Hand-over note, visit to a fire-equipment supplier serving city and plant brigades

They want a radio-controlled tracked robot that drives into burning tunnels, garages and warehouses ahead of the crew. It blows smoke out with a ducted fan, throws water from a monitor, lays a mist and clears debris with a dozer blade. Volume is 40 a year.

**Air and water**
- Air: 75,000 m³/h. If volume and throw pull apart, they prefer throw.
- Monitor: 80 L/s at 10 bar. Mist: at least 10 L/s.
- Supply: four DN80 fire hoses, up to 16 bar.
- Jet axis: raised to at least 2.8 m, aimed from 10° down to 40° up.

**Driving and clearing**
- 1.8 m/s on the flat, and garage ramps.
- 30 kN of push at the blade, which must clear a path wider than the tracks.
- 20 kN winch pull, with the rope up to 30° above or below level.
- 160 mm clear under the belly.

**Transport**
- Stowed, it must fit a bay 3.6 m long, 2.2 m wide and 2.6 m high.
- Mass: at most 5.2 t, for their trailer.

**Surroundings**
- Starts at −20 °C. Outer skins near the fan can reach 180 °C for some minutes. Everything gets wet and dirty.
- Three hours at full power without refuelling.
- 24 V electrics, so that their trucks can jump-start it.

**Safety**
- Radio control from 250 m.
- A stop must end driving, fan and water, and hold until someone resets it.
- Fan guards to ISO 13857.

**Money**
- Build cost under €160,000 each. They will pay no more than €25,000 for tooling in total, because the design may change after the first season.

Brigade workshops will service it with ordinary hand tools.

The designer's answer:

**What the water and air push back with**

At 10 bar water leaves at √(2 × 10⁶ / 1000) = 44.7 m/s, so 80 L/s recoils with 3.6 kN. Smoke air adds about 1.1 kN. With the jet axis at 3.1 m and aimed 15° down, that is 15.3 kN m trying to tip the robot backwards. Its 4,600 kg weighs 45 kN, so the centre of mass must stay 0.34 m ahead of the rear contact. If all 16 bar of the supply reached the nozzle, water would recoil with 1.6 × 3.58 = 5.7 kN, and that distance would be 0.49 m. The tracks touch the ground over 1,520 mm, which makes that practical, but the first machine must be weighed. Balance on the level is not enough for ramps: the controller takes the slope from the boom's inclination sensor and the lift cylinders' encoders, and caps boom height or shuts the monitor, with a margin still to be worked out from that weighing.

**Monitor inside the duct**

A monitor on top of the duct would sit about 0.55 m off the tilt axis and load it with 3.6 × 0.55 = 2 kN m, besides adding height. I put it on the duct's axis, which crosses the trunnions, so recoil gives no tilt moment. The price is its 210 mm flange, 9% of the 710 mm outlet.

Water enters through the trunnions, 40 L/s each side, so no water hose has to follow the tilt. Bronze retainers hold the swivels against π/4 × 90² × 1.6 = 10 kN at 16 bar. Thirty nozzles of 26 L/min make the mist ring.

**Lifting the head without turning it**

A single arm would turn the head through its own 55° of swing, and tilt would then need 116° instead of 61°. That is too much for a simple cylinder and lever. Two lower arms and two upper links form a parallelogram, 1,500 mm long, that keeps the cradle level.

I allow 560 kg for cradle, head and water. At full reach that is 8.2 kN m, the boom adds about 2, and water and air together at most 6.3 at 10 bar or 9.2 at 16, so under 20 kN m. Two 63 mm cylinders at 210 bar push 131 kN on a lever of at least 282 mm: 37 kN m. The 60 × 120 × 6 arms then see about 50 MPa of bending beyond their cheeks.

Two 40 mm tilt cylinders give 52.8 kN on at least 298 mm, or 15.7 kN m. Valves on the lift and tilt cylinders hold the load if a hose bursts.

**Power to a fan on a moving boom**

The fan takes 200 N m at 2,600 rpm, 54 kW. At 24 V that would be over 2,200 A, and a shaft cannot follow the boom. A closed hydraulic loop can: a 55 cm³ motor needs 143 L/min at about 230 bar, through two DN25 hoses.

With hydraulic losses the fan takes roughly 64 kW of the 74.9 kW diesel. Full fan and full driving power are therefore not available together.

Six A356 blades bolt to a 6061 hub. Each pulls an estimated 38 kN on two M12 screws, so the first rotor needs an overspeed test. The tip gap is 4.5 mm. The inlet guard has 7.5 mm slots 26 mm from the rotor, where the standard asks for 20. The outlet guard is over 1.1 m from it.

**Tracks that push 30 kN**

A 16-tooth sprocket on 84 mm pitch moves 1,344 mm a turn, an effective radius of 214 mm. Each drive gives 3,200 N m continuously, so the pair pulls 29.9 kN, and 42 kN at peak. Ninety rpm gives 2.0 m/s.

In reverse, peak torque puts up to 2 × 21 = 42 kN on the front idler. The tensioner is preloaded to 45 kN so that it doesn't collapse. Counterbalance valves hold the machine back on ramps, and the spring brakes only park it. Rubber tracks are bought complete.

**Blade and rope**

The blade is 1,905 mm wide against 1,810 over the tracks, and it digs about 50 mm below ground. If one corner takes all 30 kN, the nearer 40 mm pivot pin carries 47 kN of push, which is 19 MPa in double shear.

The winch's outer rope layer runs at about 59 mm radius, so 20 kN needs 1,180 N m. A 6:1 gearbox would give only 1,000 continuously, about 17 kN, so it takes at least 6 × 1,180 / 1,000 = 7.1:1. At 7.2:1 the winch gives 1,200, with the rope a sixth slower, and a relief setting of 210 × 6 / 7.2 = 175 bar keeps short pulls at 1,300. A rope leading 30° upward puts about 120 MPa into the fairlead's foot, and one leading 30° downward less, since its downward and rearward forces bend the foot in opposite ways; much steeper pulls would overload it. A sign on the fairlead's top forbids pulls steeper than 30°.

**Skins near the fire**

ABS and polycarbonate soften below 180 °C, and hand-laid laminate costs labour on every cowl. I use 4 mm PPSU. Each half is fixed at one screw and slotted towards the rear, because it grows about 8 mm more than the steel duct.

**Forty a year with little tooling**

The tooling limit rules out casting and pressing tools for the large parts. Hull, towers, boom and cradle are S355 plate and box section, laser-cut, bent and welded. Pivots and axle seats are reamed in line afterwards, so weld distortion doesn't bind the pins. Shims take up width errors.

The duct's cone and bell are spun. Pins are turned from 42CrMo4. Only the blades, 240 a year, justify a casting die, and the cowl halves need simple forming moulds. Engine, pumps, cylinders, valves, winch, wheels and drives are bought.

**Lines that move and a stop that holds**

Fan hoses climb inside a tower, follow the far link and hang in a loop behind the cradle. Water hoses arch from the towers to the trunnions, and the winch hoses hang in a bow.

Two relays in series feed each of the valve and water circuits. A safety relay with monitored reset holds them in. Without current the spools centre, the engine stops and the water valves spring shut.

**Building and servicing**

The hull is welded, bored and painted, then gets its track frames, tanks, cooler, power unit and valves. Covers, blade, boom, water inlets and cradle follow. The fan head is built on the bench and hung last on shimmed trunnions.

Coolant and engine oil are reached through a roof hatch with wing screws, and the engine filters behind the grille. Track tension is set with a grease gun behind a two-bolt cover.

**Against the brief**

The wider outlet, the gas detector's metal case and the intake elbow's lagging asked for here are not in the model below yet, and all three hold up its release.

- Air 75,000 m³/h: missed. I estimate 66,000 at 51 m/s. The full flow through this outlet needs 54 × (75/66)³ = 79 kW. At equal power a wider outlet loses no throw, which follows speed × √area. It must open to at least 775 mm, (75/66)^1.5 = 1.21 times the free area, which takes the room of the guard's screws, so liner, mist ring and cowl must widen along with cone and guard. Blade pitch must follow, and volume and throw must then be measured.
- Monitor 80 L/s at 10 bar: to be tested. The nozzle is rated for it, but the loss from inlet to nozzle is not measured.
- Mist: to be tested. The nozzles pass 13 L/s at 6 bar, but the water then runs at 18 m/s through the 30 mm bore of the feed, which costs pressure.
- Four DN80 inlets: met. 16 bar: to be pressure-tested.
- Jet height: met, 3.1 m. Aim: met, 15° down to 46° up.
- Speed: met, 2.0 m/s. Garage ramps: met for pull, since a 20% ramp takes about 9 kN of the drives' 29.9; how high the boom may stand there with the monitor open awaits the weighing.
- Push: to be tested. The drives give 29.9 kN continuously, but the tracks need a friction coefficient of 0.66 to pass it to the floor.
- Path wider than the tracks: met, by 95 mm.
- Winch 20 kN: met, since 1,200 N m at 59 mm is 20.3 kN continuous.
- Belly clearance: met, 180 mm.
- Bay: met at about 3.21 × 1.92 × 2.34 m, over reflectors and aerial. The hose arch reaches about the same height and must be checked when stowed.
- Mass: 4,600 kg estimated, within the limit; to be weighed.
- 180 °C: met for the cowl material. Hoses, seals, lamps and cameras on the head are to be tested, as is the −20 °C start. The flood and work lamps have glass lenses, since polycarbonate would soften; the gas detector on the cradle still has an ABS case, which would soften too and must be metal, and its sensors join that test; the head's oil hoses wear fire sleeves from their last clamp to the duct, whose grommets pass the pressure hoses only bare, so the ends inside it must stand that test without sleeves.
- Wet and dirt: to be tested by hosing down the whole machine. The flood and work lamps, duct camera and stop boxes are IP67, the control box has a gasketed lid, and grease keeps water out of the main pivots.
- Three hours: met by estimate. About 73 L usable at 19.5 L/h gives 3.7 h.
- 24 V and jump-start socket: met.
- Radio at 250 m: the receiver is rated for 300 m; to be tested in a tunnel.
- Stop function: to be tested with each fault.
- Guards: distances met at rest; how far the inlet guard gives between its ribs is to be tested.
- Hand tools: met for daily checks, filters and track tension; lifting out the power unit needs a crane.
- Cost and tooling: not costed. Before release the whole build must be priced against €160,000, and the blade die, cowl moulds and spinning mandrels against €25,000. Cut and welded plate, bought units and formed cowls serve them.

Two tight places remain. The monitor flange clears the outlet guard by 11 mm, and the steel intake elbow passes close to the exhaust manifold and will warm the intake air, so it must be lagged.

design.py (build123d, millimetres) builds the pieces and their assembly, and ends with product, the parts list, where each made piece names the folder of its shop programs. Part 1 of 6:

FILE: design.py
"""Tracked firefighting and smoke exhaust robot: diesel crawler, parallel boom, ducted fan with monitor and mist ring, dozer blade."""

import math
from contextlib import contextmanager
from functools import cache

from build123d import *
from build123d.topology import SkipClean

# The nose points to -x, and x = 0 lies between the idlers. A pair is (x, z) in a side view.

# Hull
PLATE, SKIN, COVER = 12, 8, 3
HULL_Y = 540
INNER_Y = HULL_Y - PLATE
BELLY_Z, DECK_Z, SILL_Z, REAR_X = 180, 850, 935, 1419
FLOOR_Z = BELLY_Z + PLATE
NOSE = [(-700, DECK_Z - PLATE / 2), (-773, DECK_Z - PLATE / 2), (-888, 720), (-888, 480), (-700, BELLY_Z + PLATE / 2), (-600, BELLY_Z + PLATE / 2)]
BELLY = [NOSE[-1], (1147, BELLY_Z + PLATE / 2), (REAR_X - PLATE / 2, 403), (REAR_X - PLATE / 2, 620)]
NOSE_X = NOSE[2][0] - PLATE / 2
GROMMETS = {"plate": (40, 32, PLATE), "nose": (70, 60, PLATE), "roof": (20, 15, COVER), "duct": (50, 42, 4), "lamp": (30, 24, 8), "camera": (20, 15, 2)}  # hole, bore, panel
SLEEVE_FLANGE = 1.6
SLEEVES = {6: (8, 4.1, 16, 11.5), 8: (10.5, 4.1, 20, 13)}  # shank, its length, flange, and the hole in which the cowl can swell
WASHERS = {10: (10.5, 20, 2), 12: (13, 24, 2.5)}  # ISO 7089: bore, outside, thickness
LARGE_WASHER = (13, 37, 3)  # ISO 7093
WELD_NUTS = {6: (18.5, 10, 7), 8: (22.5, 13, 10), 10: (26.5, 16, 13)}  # ISO 21670: flange, across flats, height
DECK_PLUG_D = 120  # over the two fillers
DECK_RING_AT, DECK_RING_BOLTS = (-680, 0), [(x, y) for x in (-48, 48) for y in (-32, 32)]  # the stowed cradle is strapped to it
DECK_SCREWS = [(-685, 832), (-60, 832)]
SILL_SCREWS = [(150, 908), (560, 908), (1340, 908)]
LOOM_WAY = (960, 630, 1215, 850, 50)  # hoses pass here from the hull into each tower: two corners and their radius
NOSE_WAYS = [(190, 640), (270, 600)]
REST = (-600, 595, 815)
SPRAY_NOZZLE, SPRAY_TEE, SPRAY_REAR = (-400, 760), (-130, 790), (440, 975)
SPRAY_REACH, TEE_REACH, TEE_RISE = 62, 25, 80  # the tee stands inboard of the track, and 65 clear of it

# Hood
HOOD_SHEET = 4
GRILLE = [(50, DECK_Z + 6), (303, 1590)]
ROOF_Z = GRILLE[1][1]
GRILLE_COLUMNS, GRILLE_ROWS, GRILLE_PITCH, GRILLE_SLOT = 4, 12, (198, 34), (158, 17)
VENT_AT, VENT_SCREWS, SILL_TRIM_SCREWS = (498, 1070), [(-137, 0), (137, 0)], [(300, 955), (355, 955)]
HOOD_SCREW_Y = 500
GRILLE_SCREWS = [(y, s) for y in (-HOOD_SCREW_Y, HOOD_SCREW_Y) for s in (105, 385, 675)]
ROOF_SCREWS = [(x, y) for x in (380, 1000, 1340) for y in (-HOOD_SCREW_Y, HOOD_SCREW_Y)]
DOOR_SCREWS = [(y, z) for y in (-HOOD_SCREW_Y, HOOD_SCREW_Y) for z in (590, 1000, 1520)]
BOX_X, BOX_Y, BOX_Z = (453, 953), 370, (ROOF_Z + COVER + 20, 1820)
BOX_FEET = [(x, y) for x in (500, 906) for y in (-290, 290)]
BOX_RIM, LID_GAP, LID_GASKET = 34, 4, 6
BOX_LID_SCREWS = [(x, y) for x in (BOX_X[0] + 20, BOX_X[1] - 20) for y in (-350, -117, 117, 350)] + [(sum(BOX_X) / 2, y) for y in (-350, 350)]
ROOF_WAY, COLLAR_W, COLLAR_GASKET = (545, -325, 805, -35), 18, 12
SIREN_AT, SIREN_WAY = (530, 432), (640, 432)
REAR_CAMERA_AT, REAR_CAMERA_WAY = (1355, 430), (1245, 430)
TAILPIPE, TAILPIPE_D, TAILPIPE_WALL, TAILPIPE_BEND, TAILPIPE_TURN, TAILPIPE_LEGS = (1080, 200), 101.6, 3, 203, 100, (30, 40)
HATCH_WAY, HATCH_LAP = (1030, -385, 1300, -105), 48  # over the coolant cap and the oil filler

# Undercarriage
TRACK_Y, TRACK_W, TRACK_T, TREAD, PITCHES = 745, 320, 60, 24, 54
SPROCKET, SPROCKET_R, TEETH, SPROCKET_T = (430, 595), 205, 16, 25
FRONT_IDLER, FRONT_IDLER_R = (-780, 265), 205
REAR_IDLER, REAR_IDLER_R = (740, 225), 165
ROLLER_R, ROLLER_PITCH = 108, 249
ROLLERS = [(-296 + k * ROLLER_PITCH, TRACK_T + ROLLER_R) for k in range(4)]
FRAME_GAP, FRAME_TOP, FRAME_NOSE = 200, 445, -720
YOKE_GAP, YOKE_T, YOKE_H = 156, 20, 100
AXLE_SEAT, AXLE_SEAT_DEPTH, AXLE_SHIM, AXLE_FLANGE = 30, 14, 2, (44, 3)
RAM_Z, RAM_X = 345, (-535, -20)
RAM_SCREWS = [(-62, RAM_Z), (62, RAM_Z)]
GREASE_COVER = (63, 345)
OUTRIGGERS, OUTRIGGER, OUTRIGGER_PAD = [(-250, 320), (680, 320)], (200, 120, 8), 20
OUTRIGGER_BOLTS = [(x, z) for x in (-130, 130) for z in (-50, 50)]
HUB_D, SPROCKET_PCD, SPROCKET_BOLTS, DRIVE_SPIGOT, DRIVE_PCD, DRIVE_BOLTS = 230, 272, 10, 200, 250, 8
DRIVE_WAY, DRIVE_FLANGE_D, DRIVE_FLANGE_PCD = 300, 420, 372
FORK_TIE, FORK_RIBS = ((-545, -420), 150), (284, 356)

# Boom: every main pivot is a clevis of one width, with one pin, hub and boss
CLEVIS, HUB_L, HUB_OD, BUSH_OD, PIN_D, BOSS_SPIGOT = 160, 110, 80, 44, 40, 60
FORK, BUSH_L = 60, 40
THRUST_WASHER, PIVOT_PLAY = 3, 0.5  # on each side of a hub; the washers are picked from 1 to 6 thick, to suit the weldments
KEEPER_SCREW, TILT_KEEPER_SCREW, TILT_KEEPER = (38, 30), (21, 14), 4
ARM_Y = HULL_Y + CLEVIS / 2
TOWER_Y = HULL_Y + CLEVIS + PLATE
ARM_PIVOT, LINK_RISE, LIFT_FOOT = (1020, 1478), 270, (915, 1165)
LINK_PIVOT = (ARM_PIVOT[0], ARM_PIVOT[1] + LINK_RISE)
ARM_L, ARM_H, LINK_H, TUBE_START = 1500, 120, 90, 60
ARM_LUG, CROSS_TUBE = (-820, -110), (-1220, -20)
BOOM_ANGLE, BOOM_RANGE = 17.7, (-18, 37.4)
STOP_BUTTON, TOWER_HATCH, SHELF_AT = (1115, 1570), (1080, 1325), (1085, 1835)
TOWER_WAYS, HOSE_EYE = [(1115, 1655), (1172, 1020)], (1325, 1865)
GUIDE_SCREWS = [(1075, 1915), (1075, 1995)]

# Cradle, about the trunnion axis
CRADLE_PIN = (80, -711)
CRADLE_LINK_PIN = (CRADLE_PIN[0], CRADLE_PIN[1] + LINK_RISE)
CHEEK_Y, CHEEK_JOG = 800, (-355, -240)
YOKE_X, YOKE_BOTTOM = (-125, -113), -820
TILT_Y, TILT_FOOT, TILT_EYE, TILT_FORK, TILT_PIN = 535, (-186, -785), (-330, -130), 28, 20
TILT_ANGLE, TILT_RANGE = -9.3, (-15, 46)
TILT_BASE, TILT_BASE_BOLTS = (124, 170, 10), [(y, YOKE_BOTTOM + 30 + 40 * k) for y in (-45, 45) for k in range(4)]
SWIVEL_PCD, SWIVEL_INLET_Y, SWIVEL_SIGHT = 112, 700, 30
SWIVEL_D, SWIVEL_PAD, SWIVEL_SHIM, SWIVEL_FLANGE = 150, 8, 2, 18
CRADLE_LAMP = (650, -660)
DETECTOR_AT, FLASHER_AT, AERIAL_AT = (-62, -590), (18, -590), (-146, 125)
LIFTING_EYE = (52, 36, 18, 46)  # the hole for the hook, the one above it, the neck, and their distance
JUNCTION_AT, CRADLE_WAY, CHEEK_WAY = (66, -152), (595, -530), (-30, -470)

# Fan head, about the trunnion axis, the mouth toward -x
BARREL_R, BARREL_T, BARREL_X = 460, 4, (-200, 350)
OUTLET_R, OUTLET_X, CONE_T, CONE_BEND = 355, -900, 3, 8
FLANGE_R, FLANGE_PCD = 490, 960
BARREL_SEAM, POD_SEAM, LINER_SEAM, SEAM_GAP = 90, 270, 271.5, 0.02  # degrees from the far side
INLET_X, INLET_R, INLET_PCD = 392, 508, 996
POD_R, POD_X, VANES = 150, (60, 235), 7
MOTOR_SPIGOT, MOTOR_PCD, MOTOR_FLANGE = 125, 160, (150, 16, 16)  # ISO 3019-2 125 B4; the flange's square, thickness and corner radius
ADAPTER_D, ADAPTER_PCD = 224, 200
ROTOR_X, ROTOR_HUB_R, FAN_BLADES, SHAFT_D = POD_X[1] + 24, 145, 6, 30
BLADE_AXIS_X, HUB_RIM, HUB_WEB = ROTOR_X + 44, (27, 116), 24  # the rim's thickness and length
BLADE_ROWS = [(168, 100, 112, 22, 9), (260, 150, 102, 17, 10), (360, 176, 86, 12, 10), (456, 180, 72, 8, 9)]  # radius, width, rake, thickness, camber
TIP_GAP = 4.5
GUARD_SLOT, INLET_WEB, INLET_SLOTS = 7.5, 2, 34
CONE_SCREWS, BARREL_SCREWS = [(-510, -30), (-640, -74), (-320, -74)], [(-97, -25), (-97, -60), (90, -29)]  # x, degrees above either side; they shut the duct's test tappings
BOSS_Y, BOSS_OD, JOURNAL_D, TRUNNION_BUSH_OD = (440, 600), 130, 90, 100
RETAINER_Y, RETAINER_T, RETAINER_D, RETAINER_PCD, GROOVE_D = 612, 10, 204, 176, 96
FEED_D, FEED_WALL, FEED_BEND, FEED_START, FEED_Y = 76.1, 3, 152, -BOSS_Y[0] - 12, 45
COLLECTOR_X, COLLECTOR_D, NECK_D = (-792, -688), 177.8, 88.9
MIST_VALVE_AT, MIST_VALVE_ANGLE = (-438, 495), -83  # x, radius
NOZZLE_PCD, NOZZLE_STROKE = 180, 30
MOUTH_X, LINER_R, LINER_T = -1175, 396, 1.5
LINER_ROWS, LINER_HOLES, LINER_PITCH = 7, 60, 24
MIST_X, MIST_R, MIST_TUBE, MIST_WALL, MIST_NOZZLES, MIST_FEED_ANGLE = -1100, 422, 42.4, 3.2, 30, -54
GUARD_PCD, MOUTH_PCD = 756, 810
COWL_WALL, COWL_REAR, COWL_LIP_R, COWL_GAP, MOUTH_GAP, POST_D, POST_PLAY = 4, 330, 40, 1.5, 3, 20, 0.1
COWL_ROUND = [(MOUTH_X, 416), (-1122, 452), (-500, 491), (COWL_REAR, 494)]  # x, radius
COWL_CHEEK = [(-1125, 392, 150), (-1020, 468, 178), (-690, 545, 196), (-300, 585, 205), (100, 585, 210), (400, 562, 210)]  # x, half width, upper crease
COWL_CREASE_Z, COWL_NOTCH_R = -95, 185
COWL_FIXED_HOLE, COWL_SLOT = 8.4, (9, 3)  # the cowl's one fixed point, and how far its slots run ahead of their screws and behind them
COWL_HEM = [(-690, -84), (-768, -150), (-868, -480)]
COWL_POSTS = {"Front cowl post": (-928, (78, 60, -30, -66)), "Middle cowl post": (-60, (78,)), "Rear cowl post": (240, (78,))}
FLANK_POST_X = 260
LAMP_POD = (300, 150, 165, 52, 42)  # length, height, depth at the front and at the rear, drop of the underside
POD_LAMP_SCREWS, LAMP_POD_SCREWS = [(70, 45), (70, 105)], [(20, -44), (160, -44), (310, -44), (310, 120)]
FAN_HOSE_WAYS = [(50, -29.5), (50, -21), (50, -38), (-140, -125)]  # x, degrees above the far side

# Blade and winch
BLADE_W, BLADE_PIVOT, BLADE_RANGE = 1905, (-900, 290), (-14, 30)
BLADE_FACE = [(-1627, 160), (-1584, 240), (-1555, 350), (-1537, 480)]
BLADE_BACK_X = -1520
PUSH_Y = INNER_Y - CLEVIS / 2
PUSH_TUBE, BLADE_LUG, BLADE_HANGER = (-1240, 235), (-1120, 250), (-965, 735)
PUSH_TUBE_D, PUSH_TUBE_WALL = 101.6, 12.5
EAR_BOLTS = [(x, z) for x in (-1170, -1115) for z in (214, 254)] + [(-1460, 225), (-1460, 285)]
EAR_SHIM = 3  # each side; the pack is made up from 0 to 6 to suit the two weldments
BED_X, BED_Y, BED_Z, BED_BRACKETS = (-1470, -1215), 430, 450, (190, 300)
WINCH_AT = (-1320, BED_Z + 90)
WINCH_BOLTS = [(WINCH_AT[0] + x, y) for x in (-50, 50) for y in (-165, 165)]
FAIRLEAD_X, FAIRLEAD_Y, FAIRLEAD_Z, FAIRLEAD_ROLLER_Y = -1545, 130, (518, 640), 78
ROLLER_D, SPINDLE_D, LEVEL_ROLLERS = 48, 25, [(-1490, 544), (-1490, 614)]
HOOK_AT = (-1462, -212)

# Water inlets
DRUM_AT, DRUM_D, DRUM_Z = (1270, 790), 139.7, (428, 712)
DRAIN_Z = 446
INLET_Z, RISER_Z, RISER_BEND, RISER_LEAN, RISER_D, RISER_WALL = (495, 645), 545, 150, 17, 88.9, 4
MANIFOLD_BOLTS = [(DRUM_AT[0] + x, z) for x, z in ((-70, 395), (20, 395), (-40, 745), (50, 745))]

# Inside the hull
CRANK_Z, PUMP_X, HOUSING_X, FLYWHEEL_X = 560, 280, 296, 350
HOUSING_BORE, HOUSING_PCD, FLYWHEEL_PCD, PUMP_SPIGOT, PUMP_SHAFT = 361.95, 381, 295.3, 127, 31.2  # SAE 4 housing, SAE 10 flywheel, SAE C pump
BEARER_Y, BEARER, BEARER_W, MOUNT_H = 270, 100, 150, 50
ENGINE_FEET = [(x, y) for x in (480, 1000) for y in (-BEARER_Y, BEARER_Y)]
PUMP_FEET, PUMP_BEARER = [(-90, y) for y in (-130, 130)], (150, 200, 340)
MOUNTS = {"Engine mount": (183, 75, MOUNT_H, 16, 140, 12), "Pump mount": (120, 60, 38, 12, 100, 10)}  # length, width, height, thread, the base's hole centres and bolts
MOUNT_BASE = 4
TURBO_SHIELD, SHIELD_BOLTS, SHIELD_TOP_BOLTS = (470, 1045, 360, 870), [(x, 825) for x in (520, 760, 1000)], [(x, 168) for x in (675, 745)]  # from, to, wall and floor
OIL_FILLER = (1075, -150)
DN19, DN25, DN32, DN25_BEND = 26, 36, 42, 200  # the hoses' outsides, and the radius to which the 350 bar hose is laid (it bears 165)
FAN_LANES, CLAMP_AXIS = {"drain": -42, "A": -4, "B": 38}, 27  # side by side in their clamps
HULL_CLAMP, TOWER_CLAMPS, TOWER_CLAMP_Y = (795, 440, 640), (1130, 1340), -14
PUMP_BOLTS = [(y, CRANK_Z) for y in (-90.5, 90.5)]
TRAY_Z = 1130
TRAY_BOLTS = [(x, y) for x in (640, 800) for y in (-110, 110)]
AIR_CLEANER_X, SILENCER_X = 520, 930
COOLER_X, COOLER_Z, COOLER_MOUNT, BAFFLE_X = 1250, 520, 30, 1310
ENGINE_FAN = (1110, 25, 235, CRANK_Z + 330)  # its front, depth, radius and height
COOLER_BOLTS, COOLER_STAYS = [(COOLER_X, y) for y in (-450, 450)], [(y, 1360) for y in (-450, 450)]
TANK_AT, TANK = (-50, 325), (600, 280, 520)
TANK_FILLER, TANK_SENDER, TANK_DRAIN = (-150, 0), (-265, 75), (-230, -60)
TANK_BOLTS = [(x, y) for x in (-330, 330) for y in (-110, 110)]
SHELF_X, SHELF_Z = (-720, -420), 480
VALVE_AT, BATTERY_Y, BATTERY = -570, 395, (260, 175, 175)
VALVE_BOLTS = [(x, y) for x in (-60, 60) for y in (-205, 205)]
FILTER_AT, ISOLATOR_AT, BULKHEADS = (-290, 790), (-760, 705), (-408, 325)
FILTER_BOLTS, ISOLATOR_SCREWS = [(-60, -25), (-60, 25)], [(0, -48), (0, 48)]
ISOLATOR_BOSSES = [((-28, 0), 50), ((34, 0), 36)]  # the knob and the jump-start socket, which are worked from outside the far wall
CONTROLLER_AT, RECEIVER_AT, VIDEO_AT, BOARD_AT = (690, -180), (620, 250), (815, 235), (700, 95)
BOX_GLANDS, BOX_VENT, SAFETY_RELAY_AT = [(568, -130), (568, -175)], (568, -225), (-335, 1749)
COAX_BULKHEADS = [(568, -85), (568, -270)]
BOARD, BOARD_HOLES = (220, 130, 1.6), [(x, y) for x in (-104, 0, 104) for y in (-59, 59)]
BOARD_TERMINALS = {"supply": (-103, -18), "safety": (103, 9), "control": (-72, -58), "lamps": (-45, -58), "drives": (14, -58), "water": (57, -58)}

UP, DOWN, FORE, AFT, NEAR, FAR = (0, 0, 1), (0, 0, -1), (-1, 0, 0), (1, 0, 0), (0, -1, 0), (0, 1, 0)
PORTS = {}  # piece: {port: (the line's diameter, the way it leaves, the seat[, the knee])}
CLEAR = {3: 3.4, 4: 4.5, 5: 5.5, 6: 6.6, 8: 9, 10: 11, 12: 13.5, 16: 17.5}
PITCH = {3: 0.5, 4: 0.7, 5: 0.8, 6: 1, 8: 1.25, 10: 1.5, 12: 1.75, 16: 2}
SIDES = (-1, 1)


# Sketch planes and sketch figures

def side(y=0):
    return Plane.XZ.offset(-y)


def across(x=0):
    return Plane.YZ.offset(x)


def level(z=0):
    return Plane.XY.offset(z)


def polar(r, degrees, centre=(0, 0)):
    return centre[0] + r * math.cos(math.radians(degrees)), centre[1] + r * math.sin(math.radians(degrees))


def circle_of(count, pcd, centre=(0, 0), start=0):
    return [polar(pcd / 2, start + 360 * k / count, centre) for k in range(count)]


def about(centre, points):
    return [(centre[0] + u, centre[1] + v) for u, v in points]


def along(a, b, run, left=0):
    """The point so far from a toward b, and so far to the left of that line."""
    length = math.dist(a[:2], b[:2])
    u, v = (b[0] - a[0]) / length, (b[1] - a[1]) / length
    return a[0] + u * run - v * left, a[1] + v * run + u * left


def heading(a, b):
    return math.degrees(math.atan2(b[1] - a[1], b[0] - a[0]))


def rim(points):
    """A closed outline through (u, v); a third number rounds that corner."""
    corners = []
    for before, here, after in zip(points[-1:] + points[:-1], points, points[1:] + points[:1]):
        p = Vector(*here[:2])
        if len(here) == 2:
            corners.append((p,))
            continue
        a, b = (Vector(*before[:2]) - p).normalized(), (Vector(*after[:2]) - p).normalized()
        half, r = math.acos(a.dot(b)) / 2, here[2]
        corners.append((p + a * (r / math.tan(half)), p + (a + b).normalized() * (r / math.sin(half) - r), p + b * (r / math.tan(half))))
    edges = []
    for corner, following in zip(corners, corners[1:] + corners[:1]):
        if len(corner) == 3:
            edges.append(Edge.make_three_point_arc(*corner))
        if (following[0] - corner[-1]).length > 1e-6:
            edges.append(Edge.make_line(corner[-1], following[0]))
    return Wire(edges)


def disc(centre, d):
    return Wire.make_circle(d / 2, Plane((*centre, 0)))


def discs(centres, d):
    return [disc(centre, d) for centre in centres]


def window(u0, v0, u1, v1, r=0):
    return rim([(u, v, r) if r else (u, v) for u, v in ((u0, v0), (u1, v0), (u1, v1), (u0, v1))])


def slot(centre, length, width, angle=0):
    return Pos(*centre) * Rot(0, 0, angle) * stadium(length / 2 - width / 2, width / 2)


def stadium(half, r):
    return Wire([Edge.make_line((-half, -r), (half, -r)), Edge.make_three_point_arc((half, -r), (half + r, 0), (half, r)),
                 Edge.make_line((half, r), (-half, r)), Edge.make_three_point_arc((-half, r), (-half - r, 0), (-half, -r))])


def keyhole(centre):
    """A lifting eye, about its lower hole."""
    low, high, neck, rise = LIFTING_EYE
    z0, z1 = math.sqrt(low ** 2 - neck ** 2) / 2, rise - math.sqrt(high ** 2 - neck ** 2) / 2
    return Pos(*centre) * Wire([Edge.make_three_point_arc((-neck / 2, z0), (0, -low / 2), (neck / 2, z0)), Edge.make_line((neck / 2, z0), (neck / 2, z1)),
                                Edge.make_three_point_arc((neck / 2, z1), (0, rise + high / 2), (-neck / 2, z1)), Edge.make_line((-neck / 2, z1), (-neck / 2, z0))])


def wrap(*wheels):
    """The outline of a band drawn anticlockwise round circles (centre, radius)."""
    normals = [heading(a, b) - math.degrees(math.acos((ra - rb) / math.dist(a, b))) for (a, ra), (b, rb) in zip(wheels, wheels[1:] + wheels[:1])]
    edges = []
    for k, (centre, r) in enumerate(wheels):
        start, sweep = normals[k - 1], (normals[k] - normals[k - 1]) % 360
        following, rf = wheels[(k + 1) % len(wheels)]
        edges += [Edge.make_three_point_arc(*(polar(r, start + sweep * f, centre) for f in (0, 0.5, 1))),
                  Edge.make_line(polar(r, normals[k], centre), polar(rf, normals[k], following))]
    return Wire(edges)


def strip(path, t, r):
    """The section of a sheet bent along a middle line, with inner radius r."""
    left, right = [along(path[0], path[1], 0, t / 2)], [along(path[0], path[1], 0, -t / 2)]
    for a, b, c in zip(path, path[1:], path[2:]):
        turn = (heading(b, c) - heading(a, b) + 180) % 360 - 180
        lead = t / 2 * math.tan(math.radians(turn / 2))
        left.append((*along(b, c, lead, t / 2), r if turn > 0 else r + t))
        right.append((*along(b, c, -lead, -t / 2), r + t if turn > 0 else r))
    return rim(right + [along(path[-1], path[-2], 0, t / 2), along(path[-1], path[-2], 0, -t / 2)] + left[::-1])


def sketch(plane, outline, *openings):
    return plane * Face(rim(outline) if isinstance(outline, list) else outline, list(openings))


# Features, for use inside BuildPart

def pad(plane, height, outline, *openings, mode=Mode.ADD):
    extrude(sketch(plane, outline, *openings), height, dir=plane.z_dir, mode=mode)


def plate(plane, t, outline, *openings):
    """A plate that lies centred on the plane."""
    pad(plane.offset(-t / 2), t, outline, *openings)


def pierce(plane, depth, *openings):
    """Cuts openings through a wall that lies centred on the plane."""
    extrude([sketch(plane.offset(-depth / 2), opening) for opening in openings], depth, dir=plane.z_dir, mode=Mode.SUBTRACT)


def sink(plane, depth, *openings):
    """Blind holes and pockets behind the plane; a negative depth goes the other way."""
    pierce(plane.offset(-depth / 2), abs(depth), *openings)


def flange(plane, t, r, a, b, angle, length, end_length=None):
    """An edge flange on the edge a to b of a plate's anticlockwise outline, bent toward the plane's normal. Gives its middle plane."""
    start, edge = plane.from_local_coords(a), plane.from_local_coords(b) - plane.from_local_coords(a)
    out, up = edge.normalized().cross(plane.z_dir), plane.z_dir * math.copysign(1, angle)
    turn, centre = math.radians(abs(angle)), (0, r + t / 2)
    arcs = [[polar(radius, -90 + abs(angle) * f, centre) for f in (0, 0.5, 1)] for radius in (r, r + t)]
    bend = Wire([Edge.make_three_point_arc(*arcs[0]), Edge.make_line(arcs[0][2], arcs[1][2]), Edge.make_three_point_arc(*arcs[1][::-1]), Edge.make_line(arcs[1][0], arcs[0][0])])
    extrude(sketch(Plane(start, out, out.cross(up)), bend), edge.length, dir=edge.normalized())
    way = out * math.cos(turn) + up * math.sin(turn)
    leg = Plane(start + (out * math.sin(turn) + up * (1 - math.cos(turn))) * (r + t / 2), edge.normalized(), edge.normalized().cross(way))
    plate(leg, t, [(0, 0), (edge.length, 0), (edge.length, end_length or length), (0, length)])
    return leg


def turned(profile, plane=Plane.XY, mode=Mode.ADD):
    """Revolves (radius, height) about the plane's normal; a third number chamfers that corner."""
    points = []
    for before, here, after in zip(profile[-1:] + profile[:-1], profile, profile[1:] + profile[:1]):
        points += [along(here, before, here[2]), along(here, after, here[2])] if len(here) == 3 else [here]
    revolve(sketch(Plane(plane.origin, plane.x_dir, -plane.y_dir), points), Axis(plane.origin, plane.z_dir), mode=mode)


def rod(a, b, d, mode=Mode.ADD):
    way = Vector(b) - Vector(a)
    pad(Plane(a, z_dir=way), way.length, disc((0, 0), d), mode=mode)


def block(xs, ys, zs, r=0, mode=Mode.ADD):
    pad(level(min(zs)), abs(zs[1] - zs[0]), window(min(xs), min(ys), max(xs), max(ys), r), mode=mode)


def box_tube(plane, length, w, h, wall):
    pad(plane, length, window(-w / 2, -h / 2, w / 2, h / 2, 2 * wall), window(wall - w / 2, wall - h / 2, w / 2 - wall, h / 2 - wall, wall))


def round_tube(plane, length, d, wall):
    pad(plane, length, disc((0, 0), d), disc((0, 0), d - 2 * wall))


def shell(x, length, r, t, seam):
    """A sheet rolled about the x axis to the inner radius r, its seam at that angle from +y."""
    round_tube(across(x), length, 2 * (r + t), t)
    pad(across(x), length, [polar(r - 1, seam - SEAM_GAP), polar(r + t + 1, seam - SEAM_GAP), polar(r + t + 1, seam + SEAM_GAP), polar(r - 1, seam + SEAM_GAP)], mode=Mode.SUBTRACT)


def radial(x, degrees, r=0):
    """A plane square to the radius that stands so many degrees above +y, on a body round the x axis."""
    return Plane((x, *polar(r, degrees)), (1, 0, 0), (0, *polar(1, degrees)))


def fittings(piece):
    """The hose fittings and sockets of a bought unit; one with a knee is an elbow."""
    for d, way, base, *knee in PORTS[piece].values():
        way, start = Vector(way).normalized(), Vector(*(knee or [base]))
        if knee:
            rod(Vector(base) - (start - Vector(base)).normalized() * 4, start, d + 2)
        rod(start - way * (d / 2 + 3 if knee else 4), start + way * port_length(d, knee), d + 4)


def port_length(d, knee):
    return d + 4 if knee else 12


def keeper_holes(centre, angle, screw=KEEPER_SCREW, d=10):
    ahead = polar(1, angle, centre)
    return discs([along(centre, ahead, screw[0], s * screw[1]) for s in SIDES], d)


def boss_hole(centre):
    return disc(centre, BOSS_SPIGOT + 0.3)


# Hull and towers

TOWER_TOP = [(1242, 1390, 600), (1187, 1700, 400)]
TOWER_FRONT = [(870, 1860, 60), (790, 1380, 800), (750, 1130, 200)]
TOWER_PINS = [(LINK_PIVOT, 270), (ARM_PIVOT, 270), (LIFT_FOOT, 90)]
BLADE_KEEPER, HANGER_KEEPER, LUG_KEEPER = 33, 60, 180
DRIVE_FLANGE_BOLTS = circle_of(6, DRIVE_FLANGE_PCD, start=30)


@cache
def make_hull_side():
    with BuildPart() as p:
        plate(side(), PLATE, [(-705, BELLY_Z), (1152, BELLY_Z), (REAR_X, 398), (REAR_X, SILL_Z, 10), (1218, SILL_Z, 20), *TOWER_TOP, (1110, 1870, 30), *TOWER_FRONT,
                              (690, SILL_Z, 30), (85, SILL_Z, 10), (50, DECK_Z - COVER), (-774, DECK_Z - COVER), (NOSE_X - 1, 720), (NOSE_X - 1, 400, 60), (-960, 325, 50), (-945, 228, 50)],
              *[boss_hole(at) for at in (LINK_PIVOT, ARM_PIVOT, LIFT_FOOT, BLADE_PIVOT)], disc(SPROCKET, DRIVE_WAY), window(*LOOM_WAY))
        pierce(side(), PLATE, *[hole for at in OUTRIGGERS for hole in discs(about(at, OUTRIGGER_BOLTS), CLEAR[16])],
               *discs(DECK_SCREWS, 8), *discs(SILL_SCREWS, CLEAR[8]), *discs([SPRAY_NOZZLE, SPRAY_TEE], 10),
               *discs(about(FILTER_AT, FILTER_BOLTS), 8), *discs(about(SPROCKET, DRIVE_FLANGE_BOLTS), CLEAR[16]))
    return p.part


@cache
def make_far_hull_side():
    with BuildPart() as p:
        add(make_hull_side())
        pierce(side(), PLATE, *discs(about(ISOLATOR_AT, ISOLATOR_SCREWS), 6), *[disc(*about(ISOLATOR_AT, [at]), d + 2) for at, d in ISOLATOR_BOSSES])
    return p.part


@cache
def make_nose_plate():
    with BuildPart() as p:
        plate(side(), 2 * INNER_Y, strip(NOSE, PLATE, 25))
        pierce(across(NOSE[2][0]), PLATE, *discs(NOSE_WAYS, GROMMETS["nose"][0]))
        pierce(level(NOSE[0][1]), PLATE, *discs(about(DECK_RING_AT, DECK_RING_BOLTS[:2]), 8))
    return p.part


@cache
def make_belly_plate():
    with BuildPart() as p:
        plate(side(), 2 * INNER_Y, strip(BELLY, PLATE, 25))
        pierce(level(BELLY[0][1]), PLATE, *[hole for s in SIDES for hole in discs(about((TANK_AT[0], s * TANK_AT[1]), TANK_BOLTS), 10)],
               *discs([(-500, 0), (720, 0)], 40), *discs([(TANK_AT[0] + TANK_DRAIN[0], s * TANK_AT[1] + TANK_DRAIN[1]) for s in SIDES], 50))  # drains
        pierce(across(BELLY[-1][0]), PLATE, *discs([at for at in DOOR_SCREWS if at[1] < BELLY[-1][1]], 8))
    return p.part


@cache
def make_hull_bulkhead():
    with BuildPart() as p:
        plate(across(), PLATE, [(-INNER_Y, FLOOR_Z), (INNER_Y, FLOOR_Z), (INNER_Y, 460), (330, 460, 40), (190, 330, 40), (-190, 330, 40), (-330, 460, 40), (-INNER_Y, 460)],
              *[slot((y, 255), 160, 60) for y in (-420, 0, 420)])
    return p.part


@cache
def make_hull_gusset():
    y = BEARER_Y + BEARER_W / 2
    with BuildPart() as p:
        plate(across(), PLATE, [(y, FLOOR_Z + 24), (y + 24, FLOOR_Z), (INNER_Y, FLOOR_Z), (INNER_Y, 430), (INNER_Y - 40, 430), (y, FLOOR_Z + BEARER - 24)])
    return p.part


@cache
def make_cooler_beam():
    with BuildPart() as p:
        box_tube(side(INNER_Y), 2 * INNER_Y, BEARER, BEARER, 10)
        sink(level(BEARER / 2), 10, *discs([(x - BAFFLE_X + BEARER / 2, y) for x, y in COOLER_BOLTS], 10))
    return p.part


BAFFLE_T = 5


@cache
def make_cooler_baffle():  # it stays the cooler's top, and keeps the hot air from coming back round it
    face, y = across(BAFFLE_X + BAFFLE_T / 2), 490
    foot, top = along(*BELLY[1:3], 0, PLATE / 2), ROOF_Z - 8
    foot = foot[1] + (BAFFLE_X + BAFFLE_T - foot[0]) * math.tan(math.radians(heading(*BELLY[1:3])))
    with BuildPart() as p:
        plate(face, BAFFLE_T, window(-y, foot, y, top), window(-405, COOLER_Z + 85, 405, COOLER_Z + 795, 20), *discs(COOLER_STAYS, CLEAR[10]))
        flange(face, BAFFLE_T, 8, (y, foot + 90), (y, top - 22), 90, 55)
        flange(face, BAFFLE_T, 8, (-y, top - 22), (-y, foot + 90), 90, 55)
    return p.part


def mount_bolts(piece, feet):
    return [(x + k * MOUNTS[piece][4] / 2, y) for x, y in feet for k in SIDES]


@cache
def make_engine_bearer():
    with BuildPart() as p:
        box_tube(across(360), 750, BEARER_W, BEARER, 12)
        sink(level(BEARER / 2), 12, *discs(mount_bolts("Engine mount", [(x, 0) for x, y in ENGINE_FEET[::2]]), 12))
    return p.part


@cache
def make_pump_bearer():
    width, height, length = PUMP_BEARER
    with BuildPart() as p:
        box_tube(side(length / 2), length, width, height, 10)
        sink(level(height / 2), 10, *discs(mount_bolts("Pump mount", [(0, y) for x, y in PUMP_FEET]), 10))
    return p.part


@cache
def make_clamp_bracket():  # it holds the fan's hoses low, away from the exhaust and clear of the hull's edges
    x, y, z = HULL_CLAMP
    with BuildPart() as p:
        pad(across(x - 15), 30, strip([(INNER_Y, z - 75), (y + SKIN / 2, z - 75), (y + SKIN / 2, z + 45)], SKIN, 20))
        pierce(side(y + SKIN / 2), SKIN, disc((x, z), 6))
    return p.part


@cache
def make_valve_shelf():
    t = 10
    z = SHELF_Z - t / 2
    with BuildPart() as p:
        plate(side(), 2 * INNER_Y, strip([(SHELF_X[0], z - 80), (SHELF_X[0], z), (SHELF_X[1], z), (SHELF_X[1], z - 80)], t, 20))
        pierce(level(z), t, *discs(about((VALVE_AT, 0), VALVE_BOLTS), 10),
               *discs([(VALVE_AT, s * BATTERY_Y + k * (BATTERY[1] / 2 + 12)) for s in SIDES for k in SIDES], 8))
    return p.part


@cache
def make_tower_plate():
    with BuildPart() as p:
        plate(side(), PLATE, [(1010, 300, 20), (1165, 300, 60), (1375, 410, 40), (1345, 700, 30), (1410, 735, 30), (1405, 820, 50), (1215, 925, 100), *TOWER_TOP, (1110, 1870, 30),
                              (1105, 2030, 25), (965, 2030, 25), (965, 1865, 15), *TOWER_FRONT, (605, 950, 80), (608, 885, 30), (690, 800, 100), (975, 400, 100)],
              *[boss_hole(at) for at, keeper in TOWER_PINS], keyhole((1015, 1930)), Pos(*TOWER_HATCH) * window(-36, -60, 36, 60, 6), *discs(TOWER_WAYS, GROMMETS["plate"][0]))
        pierce(side(), PLATE, *[hole for at, keeper in TOWER_PINS for hole in keeper_holes(at, keeper)], *discs(MANIFOLD_BOLTS, 12), *discs(GUIDE_SCREWS, 8),
               *discs(about(STOP_BUTTON, [(-24, -27), (24, 27)]), 4), *discs(about(TOWER_HATCH, [(0, -70), (0, 70)]), 6))
    return p.part


TOWER_BACK = [(1100, 1850), (1173, 1697), (1226, 1390), (1203, 915), (1330, 800), (1360, 420), (1160, 315), (1030, 315)]


def tower_clamp_seat(z):
    """On the inside of the tower's back, near that height, with x pointing up it."""
    high, low = TOWER_BACK[2:4]
    (x, z), (u, v) = along(low, high, z - low[1], SKIN / 2), polar(1, heading(low, high))
    return Plane((x, TOWER_CLAMP_Y, z), (u, 0, v), (-v, 0, u))


@cache
def make_tower_back():
    with BuildPart() as p:
        plate(side(), CLEVIS, strip(TOWER_BACK, SKIN, 20))
        for z in TOWER_CLAMPS:
            pierce(tower_clamp_seat(z).offset(-SKIN / 2), SKIN, disc((0, 0), 6))
    return p.part


@cache
def make_tower_foot():
    with BuildPart() as p:
        plate(side(), CLEVIS, strip([(1018, 325), (988, 406), (700, 810), (622, 892), (622, 946), (730, 1080)], SKIN, 20))
    return p.part


@cache
def make_fender():
    with BuildPart() as p:
        plate(level(), 5, [(95, -42), (600, -42), (600, 42), (95, 42)])
    return p.part


@cache
def make_cradle_rest():
    with BuildPart() as p:
        plate(side(), 110, strip([(-75, -90), (-75, -4), (75, -4), (150, -32)], SKIN, 20))
        pierce(level(-4), SKIN, disc((0, 0), CLEAR[10]))
    return p.part


@cache
def make_tow_plate():
    with BuildPart() as p:
        plate(level(), 20, [(0, -130), (119, -50, 40), (119, 50, 40), (0, 130)], disc((62, 0), 45))
    return p.part


@cache
def make_blade_pivot_lug():
    with BuildPart() as p:
        plate(side(), PLATE, [along(NOSE[3], NOSE[4], 30, -PLATE / 2), (-960, 325, 50), (-945, 228, 50), along(NOSE[3], NOSE[4], 315, -PLATE / 2)], boss_hole(BLADE_PIVOT))
        pierce(side(), PLATE, *keeper_holes(BLADE_PIVOT, BLADE_KEEPER))
    return p.part


@cache
def make_blade_cylinder_hanger():
    with BuildPart() as p:
        plate(side(), PLATE, [(NOSE_X, 660), (NOSE_X, 705), (NOSE_X - 8, 726, 5), along(NOSE[2], NOSE[1], 16, PLATE / 2), along(NOSE[2], NOSE[1], 130, PLATE / 2), (-985, 812, 40), (-1025, 712, 40)])
        pierce(side(), PLATE, disc(BLADE_HANGER, PIN_D), *keeper_holes(BLADE_HANGER, HANGER_KEEPER))
    return p.part


@cache
def make_lashing_eye():
    with BuildPart() as p:
        plate(side(), PLATE, [along(NOSE[2], NOSE[1], 16, PLATE / 2), along(NOSE[2], NOSE[1], 152, PLATE / 2), (-835, 880, 20), (-925, 880, 25), (-930, 790, 30)], disc((-880, 835), 40))
    return p.part


@cache
def make_pivot_boss():
    height = (CLEVIS - HUB_L) / 2 - THRUST_WASHER - PIVOT_PLAY
    with BuildPart() as p:
        turned([(PIN_D / 2, -PLATE, 1), (BOSS_SPIGOT / 2, -PLATE, 0.5), (BOSS_SPIGOT / 2, 0), (HUB_OD / 2, 0), (HUB_OD / 2, height, 1), (PIN_D / 2, height, 1)])
    return p.part


# Pins. The keeper's groove lies just outside the face at z = 0; a drilling leads grease to the middle, where it keeps water and dirt out of the bushes.

def pivot_pin(grip):
    r = PIN_D / 2 - 0.04
    with BuildPart() as p:
        turned([(0, 1 - grip), (r, 1 - grip, 2), (r, -0.2), (15, -0.2), (15, SKIN + 0.3), (r, SKIN + 0.3), (r, 18, 1), (0, 18)])
        sink(level(18), 9, disc((0, 0), 10))  # M10x1
        sink(level(18), 12 + grip / 2, disc((0, 0), 9))
        rod((0, 0, 10 - grip / 2), (0, r, 10 - grip / 2), 4.2, Mode.SUBTRACT)
    return p.part


@cache
def make_pivot_pin():
    return pivot_pin(CLEVIS + 2 * PLATE)


@cache
def make_cylinder_pin():
    return pivot_pin(FORK + 2 * PLATE)


@cache
def make_keeper_plate():
    with BuildPart() as p:
        plate(level(SKIN / 2), SKIN, window(15.3, -44, 53, 44, 8), *discs([(KEEPER_SCREW[0], s * KEEPER_SCREW[1]) for s in SIDES], CLEAR[10]))
    return p.part


@cache
def make_tilt_pin():
    r, grip = TILT_PIN / 2 - 0.04, TILT_FORK + 2 * PLATE
    with BuildPart() as p:
        turned([(0, -grip), (r, -grip, 1), (r, -0.2), (7, -0.2), (7, TILT_KEEPER + 0.3), (r, TILT_KEEPER + 0.3), (r, 9, 1), (0, 9)])
    return p.part


@cache
def make_tilt_keeper_plate():
    with BuildPart() as p:
        plate(level(TILT_KEEPER / 2), TILT_KEEPER, window(7.3, -23, 30, 23, 4), *discs([(TILT_KEEPER_SCREW[0], s * TILT_KEEPER_SCREW[1]) for s in SIDES], CLEAR[6]))
    return p.part


# Deck, hood and control box

GRILLE_PLANE = Plane((GRILLE[0][0], 0, GRILLE[0][1]), (0, -1, 0), Vector(0, -1, 0).cross(Vector(GRILLE[1][0] - GRILLE[0][0], 0, GRILLE[1][1] - GRILLE[0][1])))
GRILLE_L = math.dist(*GRILLE)
DECK_PLUGS = [(TANK_AT[0] + TANK_FILLER[0], s * TANK_AT[1]) for s in SIDES]


@cache
def make_deck():
    y, z = HULL_Y + COVER / 2, DECK_Z + COVER / 2
    with BuildPart() as p:
        pad(across(-770), 810, strip([(-y, 822), (-y, z), (y, z), (y, 822)], COVER, COVER))
        flange(level(z), COVER, COVER, (40, -480), (40, 170), -90, 14)
        pierce(side(), 2 * y + COVER, *discs(DECK_SCREWS, CLEAR[8]))
        pierce(level(z), COVER, *discs(DECK_PLUGS, DECK_PLUG_D), *discs(about(DECK_RING_AT, DECK_RING_BOLTS), CLEAR[8]))
    return p.part


@cache
def make_left_hood_side():
    t, bend = HOOD_SHEET, 2 * HOOD_SHEET
    wall, low, high = side(t / 2 - INNER_Y), 885, ROOF_Z - bend
    foot, top = (along(*GRILLE, run, -bend - COVER) for run in (34, GRILLE_L - 12))
    with BuildPart() as p:
        plate(wall, t, [foot, (foot[0] + 30, low), (REAR_X - bend, low), (REAR_X - bend, high), (top[0] + 5, high), top],
              slot((395, 1425), 125, 45, 80), *[slot((VENT_AT[0] + x, VENT_AT[1] + 11 * k), 105 - 6 * abs(k), 11) for x in (-60, 60) for k in range(-5, 6, 2)])
        flange(wall, t, t, along(top, foot, 30), along(foot, top, 30), -90, 42)
        flange(wall, t, t, (REAR_X - bend - 50, high), (top[0] + 35, high), -90, 42)
        flange(wall, t, t, (REAR_X - bend, low + 60), (REAR_X - bend, high - 20), -90, 42)
        pierce(wall, t, *discs(SILL_SCREWS, CLEAR[8]), disc(SPRAY_REAR, CLEAR[10]), *discs(about(VENT_AT, VENT_SCREWS), CLEAR[6]), *discs(SILL_TRIM_SCREWS, 6))
        pierce(GRILLE_PLANE, 20, *discs(GRILLE_SCREWS, CLEAR[8]))
        pierce(level(ROOF_Z), 20, *discs(ROOF_SCREWS, CLEAR[8]))
        pierce(across(REAR_X), 20, *discs(DOOR_SCREWS, CLEAR[8]))
    return p.part


@cache
def make_right_hood_side():
    with BuildPart() as p:
        add(mirror(make_left_hood_side(), Plane.XZ, mode=Mode.PRIVATE))
    return p.part


@cache
def make_hood_liner():  # sound and heat insulation
    with BuildPart() as p:
        plate(side(), 10, [(660, 950), (1380, 950), (1380, 1560), (470, 1560), (470, 1340), (250, 1340), (122, 970), (336, 970), (336, 1150), (660, 1150)])
    return p.part


SCREEN_T = 2


@cache
def make_vent_screen():
    with BuildPart() as p:
        plate(side(), SCREEN_T, window(-152, -74, 152, 74, 10), *discs(VENT_SCREWS, CLEAR[6]), *[slot((12 * i, z), 58, 8, 90) for i in range(-9, 10) for z in (-32, 32)])
    return p.part


@cache
def make_grille_panel():
    face = GRILLE_PLANE.offset(-COVER / 2)
    with BuildPart() as p:
        plate(face, COVER, window(4 - INNER_Y, 0, INNER_Y - 4, GRILLE_L, 5), *discs(GRILLE_SCREWS, CLEAR[8]),
              *[slot(((i - (GRILLE_COLUMNS - 1) / 2) * GRILLE_PITCH[0], 98 + k * GRILLE_PITCH[1]), *GRILLE_SLOT) for i in range(GRILLE_COLUMNS) for k in range(GRILLE_ROWS)])
    return p.part


SIREN_SCREWS = about(SIREN_AT, [(-30, 0), (30, 0)])
REAR_CAMERA_SCREWS = [(REAR_CAMERA_AT[0] + x, s * REAR_CAMERA_AT[1]) for s in SIDES for x in (-25, 25)]
ROOF_GROMMETS = [SIREN_WAY, *[(REAR_CAMERA_WAY[0], s * REAR_CAMERA_WAY[1]) for s in SIDES]]
HATCH_SCREWS = [(x, y) for x in (HATCH_WAY[0] - HATCH_LAP / 2, HATCH_WAY[2] + HATCH_LAP / 2) for y in (HATCH_WAY[1] + 45, HATCH_WAY[3] - 45)]


@cache
def make_hood_roof():
    with BuildPart() as p:
        plate(level(ROOF_Z + COVER / 2), COVER, window(GRILLE[1][0] + 2, 4 - INNER_Y, REAR_X, INNER_Y - 4, 5), *discs(ROOF_SCREWS, CLEAR[8]),
              *discs(SIREN_SCREWS + BOX_FEET, CLEAR[6]), *discs(REAR_CAMERA_SCREWS, CLEAR[8]), window(*ROOF_WAY, 20), disc(TAILPIPE, TAILPIPE_D - 2 * TAILPIPE_WALL), *discs(ROOF_GROMMETS, GROMMETS["roof"][0]),
              window(*HATCH_WAY, 20), *discs(HATCH_SCREWS, SOCKET_D + 0.3))
    return p.part


def hatch_outline():
    x0, y0, x1, y1 = HATCH_WAY
    return window(x0 - HATCH_LAP, y0 - 12, x1 + HATCH_LAP, y1 + 12, 20)


@cache
def make_service_hatch():  # it comes off by hand, for the daily check of coolant and engine oil
    with BuildPart() as p:
        pad(level(), COVER, hatch_outline(), *discs(HATCH_SCREWS, CLEAR[6]))
    return p.part


@cache
def make_hatch_gasket():  # the wing screws squeeze it by a third
    with BuildPart() as p:
        pad(level(), LID_GASKET, hatch_outline(), window(*HATCH_WAY, 20), *discs(HATCH_SCREWS, 15))
    return p.part


def collar(t):
    x0, y0, x1, y1 = ROOF_WAY
    with BuildPart() as p:
        pad(level(), t, window(x0 - COLLAR_W, y0 - COLLAR_W, x1 + COLLAR_W, y1 + COLLAR_W, 20 + COLLAR_W), window(*ROOF_WAY, 20))
    return p.part


@cache
def make_roof_collar():  # it turns the roof's water away from the plugs under the control box
    return collar(PLATE)


@cache
def make_collar_gasket():  # the box squeezes it by a third
    return collar(COLLAR_GASKET)


@cache
def make_tailpipe():  # its mouth looks aft and down, away from falling water; the silencer's stub stands free in it and draws air from the engine bay
    rise, run = TAILPIPE_LEGS
    centre = (TAILPIPE_BEND, rise)
    knee = polar(TAILPIPE_BEND, 180 - TAILPIPE_TURN, centre)
    with BuildPart() as p:
        with BuildLine(Plane.XZ):
            Line((0, 0), (0, rise))
            ThreePointArc((0, rise), polar(TAILPIPE_BEND, 135, centre), knee)
            Line(knee, polar(run, 90 - TAILPIPE_TURN, knee))
        with BuildSketch():
            Circle(TAILPIPE_D / 2)
            Circle(TAILPIPE_D / 2 - TAILPIPE_WALL, mode=Mode.SUBTRACT)
        sweep()
    return p.part


@cache
def make_rear_door():
    with BuildPart() as p:
        plate(across(REAR_X + COVER / 2), COVER, window(4 - INNER_Y, 565, INNER_Y - 4, ROOF_Z, 10), *discs(DOOR_SCREWS, CLEAR[8]),
              *[slot((i * 280, 680 + k * 55), 250, 32) for i in (-1, 0, 1) for k in range(14)])
    return p.part


# The control box is a seam-welded tub with a gasketed lid. The controller seals the window in its floor, with its outside plugs looking down through it.

BOX_FLOOR, RIM_Z = BOX_Z[0] + COVER, BOX_Z[1] - COVER - LID_GAP
MODULE_SCREWS = {"Controller": (CONTROLLER_AT, [(x, y) for x in (-82, 82) for y in (-115, 115)]), "Radio receiver": (RECEIVER_AT, [(-80, 0), (80, 0)]), "Video transmitter": (VIDEO_AT, [(-70, 0), (70, 0)])}
CONTROLLER_WINDOW, SAFETY_RELAY_SCREWS, GLAND_D, SOCKET_D = (-55, -95, 55, 95, 10), [(0, -17), (0, 17)], 16, 10


@cache
def make_control_box():
    (x0, x1), z0, z1 = (BOX_X[0] + COVER / 2, BOX_X[1] - COVER / 2), BOX_Z[0] + COVER / 2, RIM_Z - COVER
    with BuildPart() as p:
        plate(side(), 2 * (BOX_Y - COVER), strip([(x0, z1), (x0, z0), (x1, z0), (x1, z1)], COVER, COVER))
        pierce(level(z0), COVER, *discs(BOX_FEET, CLEAR[6]), Pos(*CONTROLLER_AT) * window(*CONTROLLER_WINDOW), *discs(about(BOARD_AT, BOARD_HOLES), 3), *discs([*BOX_GLANDS, BOX_VENT, *COAX_BULKHEADS], GLAND_D + 0.3),
               *[hole for at, holes in MODULE_SCREWS.values() for hole in discs(about(at, holes), CLEAR[6])])
        pierce(across(x0), COVER, *discs(about(SAFETY_RELAY_AT, SAFETY_RELAY_SCREWS), CLEAR[5]))
    return p.part


@cache
def make_control_box_side():
    with BuildPart() as p:
        plate(side(), COVER, [(BOX_X[0], BOX_Z[0], 2 * COVER), (BOX_X[1], BOX_Z[0], 2 * COVER), (BOX_X[1], RIM_Z - COVER), (BOX_X[0], RIM_Z - COVER)])
    return p.part

def box_frame(t, inset, hole):
    with BuildPart() as p:
        pad(level(), t, window(BOX_X[0] + inset, inset - BOX_Y, BOX_X[1] - inset, BOX_Y - inset), window(BOX_X[0] + BOX_RIM, BOX_RIM - BOX_Y, BOX_X[1] - BOX_RIM, BOX_Y - BOX_RIM, 10), *discs(BOX_LID_SCREWS, hole))
    return p.part


@cache
def make_control_box_rim():
    return box_frame(COVER, 0, SOCKET_D + 0.3)


@cache
def make_lid_gasket():  # the lid seats on the sockets' collars, and squeezes it by a third
    return box_frame(LID_GASKET, 2, 14)


@cache
def make_control_box_lid():
    with BuildPart() as p:
        plate(level(BOX_Z[1] - COVER / 2), COVER, window(BOX_X[0] - COVER, -BOX_Y - COVER, BOX_X[1] + COVER, BOX_Y + COVER, 5), *discs(BOX_LID_SCREWS, CLEAR[6]))
    return p.part


@cache
def make_relay_board():
    with BuildPart() as p:
        pad(level(), BOARD[2], window(-BOARD[0] / 2, -BOARD[1] / 2, BOARD[0] / 2, BOARD[1] / 2), *discs(BOARD_HOLES, 3.2))
    return p.part


@cache
def make_tower_hatch():
    with BuildPart() as p:
        plate(side(), COVER, window(-45, -85, 45, 85, 20), *discs([(0, z) for z in (-70, -20, 20, 70)], CLEAR[6]))
    return p.part


@cache
def make_hose_guide():
    with BuildPart() as p:
        plate(side(), SKIN, [(1055, 1895, 8), (1130, 1895, 20), (1160, 1925, 20), (1235, 1925, 10), (1240, 1865, 5), (1275, 1865, 10), (1275, 2075, 10), (1240, 2075, 5), (1220, 2015, 30), (1055, 2020, 8)],
              *discs(GUIDE_SCREWS, CLEAR[8]), *discs([(1255, 1900), (1255, 2040)], 14))
    return p.part


@cache
def make_hose_eye():
    y = TOWER_Y - DRUM_AT[1]
    with BuildPart() as p:
        plate(level(), SKIN, wrap(((0, 0), 64), ((-66, y + 8), 12)), disc((0, 0), 106))
    return p.part


SHELF_UNITS = {"Reversing alarm": 70, "Rear lamp": 168}


@cache
def make_tower_shelf():
    with BuildPart() as p:
        plate(level(-SKIN / 2), SKIN, [(-50, 0), (50, 0), (50, 210, 20), (-50, 210, 20)], *discs([(x, y) for x in (-25, 25) for y in SHELF_UNITS.values()], CLEAR[8]))
    return p.part


# Tanks, one for diesel and one for oil, and what holds the units in the hull

FUEL_PIPE, SUCTION_PIPE, CASE_PIPE, RETURN_PIPE, PIPE_WALL, PIPE_PROUD = 16, 54, 32, 42, 2, 6
TANK_PIPES = {"Fuel": [("Fuel pipe", (120, -50), FUEL_PIPE), ("Fuel pipe", (200, 60), FUEL_PIPE)],
              "Oil": [("Oil suction pipe", (190, 60), SUCTION_PIPE)]}
UNIONS = {FUEL_PIPE: ("Hose union DN10", 30), CASE_PIPE: ("Hose union DN19", 40), RETURN_PIPE: ("Hose union DN32", 45), SUCTION_PIPE: ("Hose union DN50", 50)}  # and their lengths
LEAK_INLET = (-85, 488)  # in the oil tank's front wall, above the oil
RETURN_INLETS = {RETURN_PIPE: (-80, 318), CASE_PIPE: (-20, 318)}  # in its rear wall, under the oil, and across the baffle from the suction
MANHOLE, MANHOLE_RING, TANK_GASKET, GASKET_SET, TANK_COVER = 130, 190, 2, 1.6, 6
MANHOLE_BOLTS = circle_of(8, 162, start=22.5)
SENDER_D, TANK_DRAIN_D = 30, 30


@cache
def make_tank_floor():
    with BuildPart() as p:
        plate(level(3), 6, window(-TANK[0] / 2 - 50, -TANK[1] / 2 - 8, TANK[0] / 2 + 50, TANK[1] / 2 + 8, 10), *discs(TANK_BOLTS, CLEAR[10]), disc(TANK_DRAIN, TANK_DRAIN_D + 0.3))
    return p.part


def tank_shell(kind):
    x, z = TANK[0] / 2 - COVER / 2, TANK[2] - COVER / 2
    with BuildPart() as p:
        plate(side(), TANK[1] - 2 * COVER, strip([(-x, 6), (-x, z), (x, z), (x, 6)], COVER, COVER))
        pierce(level(z), COVER, disc(TANK_FILLER, MANHOLE), disc(TANK_SENDER, SENDER_D + 0.3), *[disc(at, d + 0.3) for piece, at, d in TANK_PIPES[kind]])
        if kind == "Oil":
            pierce(across(-x), COVER, disc(LEAK_INLET, FUEL_PIPE - 2 * PIPE_WALL + 0.1))
            pierce(across(x), COVER, *[disc(at, d - 2 * PIPE_WALL + 0.1) for d, at in RETURN_INLETS.items()])
    return p.part


@cache
def make_fuel_tank_shell():
    return tank_shell("Fuel")


@cache
def make_oil_tank_shell():
    return tank_shell("Oil")


@cache
def make_tank_baffle():  # what comes back goes round it before it is drawn again
    with BuildPart() as p:
        plate(side(12), COVER, [(-70, 6), (TANK[0] / 2 - COVER, 6), (TANK[0] / 2 - COVER, 420), (-70, 420, 40)])
    return p.part


@cache
def make_manhole_ring():
    with BuildPart() as p:
        pad(level(), PLATE, disc((0, 0), MANHOLE_RING), disc((0, 0), MANHOLE), *discs(MANHOLE_BOLTS, 8))
    return p.part


@cache
def make_tank_gasket():
    with BuildPart() as p:
        pad(level(), TANK_GASKET, disc((0, 0), MANHOLE_RING), disc((0, 0), MANHOLE), *discs(MANHOLE_BOLTS, CLEAR[8]))
    return p.part


@cache
def make_tank_cover():
    with BuildPart() as p:
        pad(level(), TANK_COVER, disc((0, 0), MANHOLE_RING), disc((0, 0), 60.3), *discs(MANHOLE_BOLTS, CLEAR[8]))
    return p.part


@cache
def make_tank_side():
    with BuildPart() as p:
        plate(side(), COVER, [(-TANK[0] / 2, 6), (TANK[0] / 2, 6), (TANK[0] / 2, TANK[2], 6), (-TANK[0] / 2, TANK[2], 6)])
    return p.part


def dip_pipe(d):
    with BuildPart() as p:
        round_tube(level(40), TANK[2] + PIPE_PROUD - 40, d, PIPE_WALL)
    return p.part


@cache
def make_fuel_pipe():
    return dip_pipe(FUEL_PIPE)


@cache
def make_oil_suction_pipe():
    return dip_pipe(SUCTION_PIPE)


@cache
def make_battery_bar():
    with BuildPart() as p:
        plate(level(PLATE / 2), PLATE, window(-18, -BATTERY[1] / 2 - 30, 18, BATTERY[1] / 2 + 30, 8), *discs([(0, s * (BATTERY[1] / 2 + 12)) for s in SIDES], CLEAR[8]))
    return p.part


@cache
def make_battery_frame():
    x, y = BATTERY[0] / 2, BATTERY[1] / 2
    with BuildPart() as p:
        plate(level(SKIN / 2), SKIN, window(-x - 14, -y - 26, x + 14, y + 26, 10), window(-x - 0.5, -y - 0.5, x + 0.5, y + 0.5, 6))
        pierce(level(SKIN / 2), SKIN, *discs([(0, s * (y + 12)) for s in SIDES], CLEAR[8]))
    return p.part


CANISTER_BOLTS = [(x, y) for x in (-60, 60) for y in (-150, 150)]


@cache
def make_engine_tray():
    with BuildPart() as p:
        plate(level(TRAY_Z + 3), 6, window(430, -180, 1020, 180, 20), *discs(TRAY_BOLTS, CLEAR[10]), *discs(SHIELD_TOP_BOLTS, CLEAR[8]),
              *[hole for x in (AIR_CLEANER_X, SILENCER_X) for hole in discs(about((x, 0), CANISTER_BOLTS), CLEAR[8])])
    return p.part


SHIELD_T = 2


@cache
def make_heat_shield():  # it keeps the silencer's heat off the air cleaner and the looms
    x, z = TRAY_BOLTS[-1][0], TRAY_Z + 6 + SHIELD_T / 2
    with BuildPart() as p:
        plate(side(), 540, strip([(x + 22, z), (x - 24, z), (x - 24, z + 260), (x - 10, z + 280)], SHIELD_T, 2 * SHIELD_T))
        pierce(level(z), SHIELD_T, *discs(TRAY_BOLTS[2:], CLEAR[10]))
    return p.part


BLOCK_Y = 125


@cache
def make_turbo_shield():  # it stands between the exhaust side and every oil line, against radiant heat and the spray from a pinhole
    x0, x1, y, z = TURBO_SHIELD
    foot, top = BLOCK_Y + SHIELD_T / 2, TRAY_Z - SHIELD_T / 2
    with BuildPart() as p:
        pad(across(x0), x1 - x0, strip([(foot, z - 70), (foot, z), (y, z), (y, top - 3 * SHIELD_T)], SHIELD_T, 2 * SHIELD_T))
        pad(across(620), 220, strip([(y, z + 50), (y, top), (155, top)], SHIELD_T, 2 * SHIELD_T))
        flange(level(z), SHIELD_T, 2 * SHIELD_T, (x0, y - 10), (x0, 142), 90, 150)
        pierce(side(foot), SHIELD_T, *discs(SHIELD_BOLTS, CLEAR[8]))
        pierce(level(top), SHIELD_T, *discs(SHIELD_TOP_BOLTS, CLEAR[8]))
    return p.part


# Water inlets: a drum with two couplings, and a riser to the hose

RISER_START, RISER_CENTRE = (DRUM_AT[0] - 50, RISER_Z), (DRUM_AT[0] - 85, RISER_Z + RISER_BEND)
RISER_KNEE = polar(RISER_BEND, 180 - RISER_LEAN, RISER_CENTRE)
RISER_TOP = polar(90, 90 - RISER_LEAN, RISER_KNEE)
RISER_BOLTS = circle_of(4, 128, start=45)
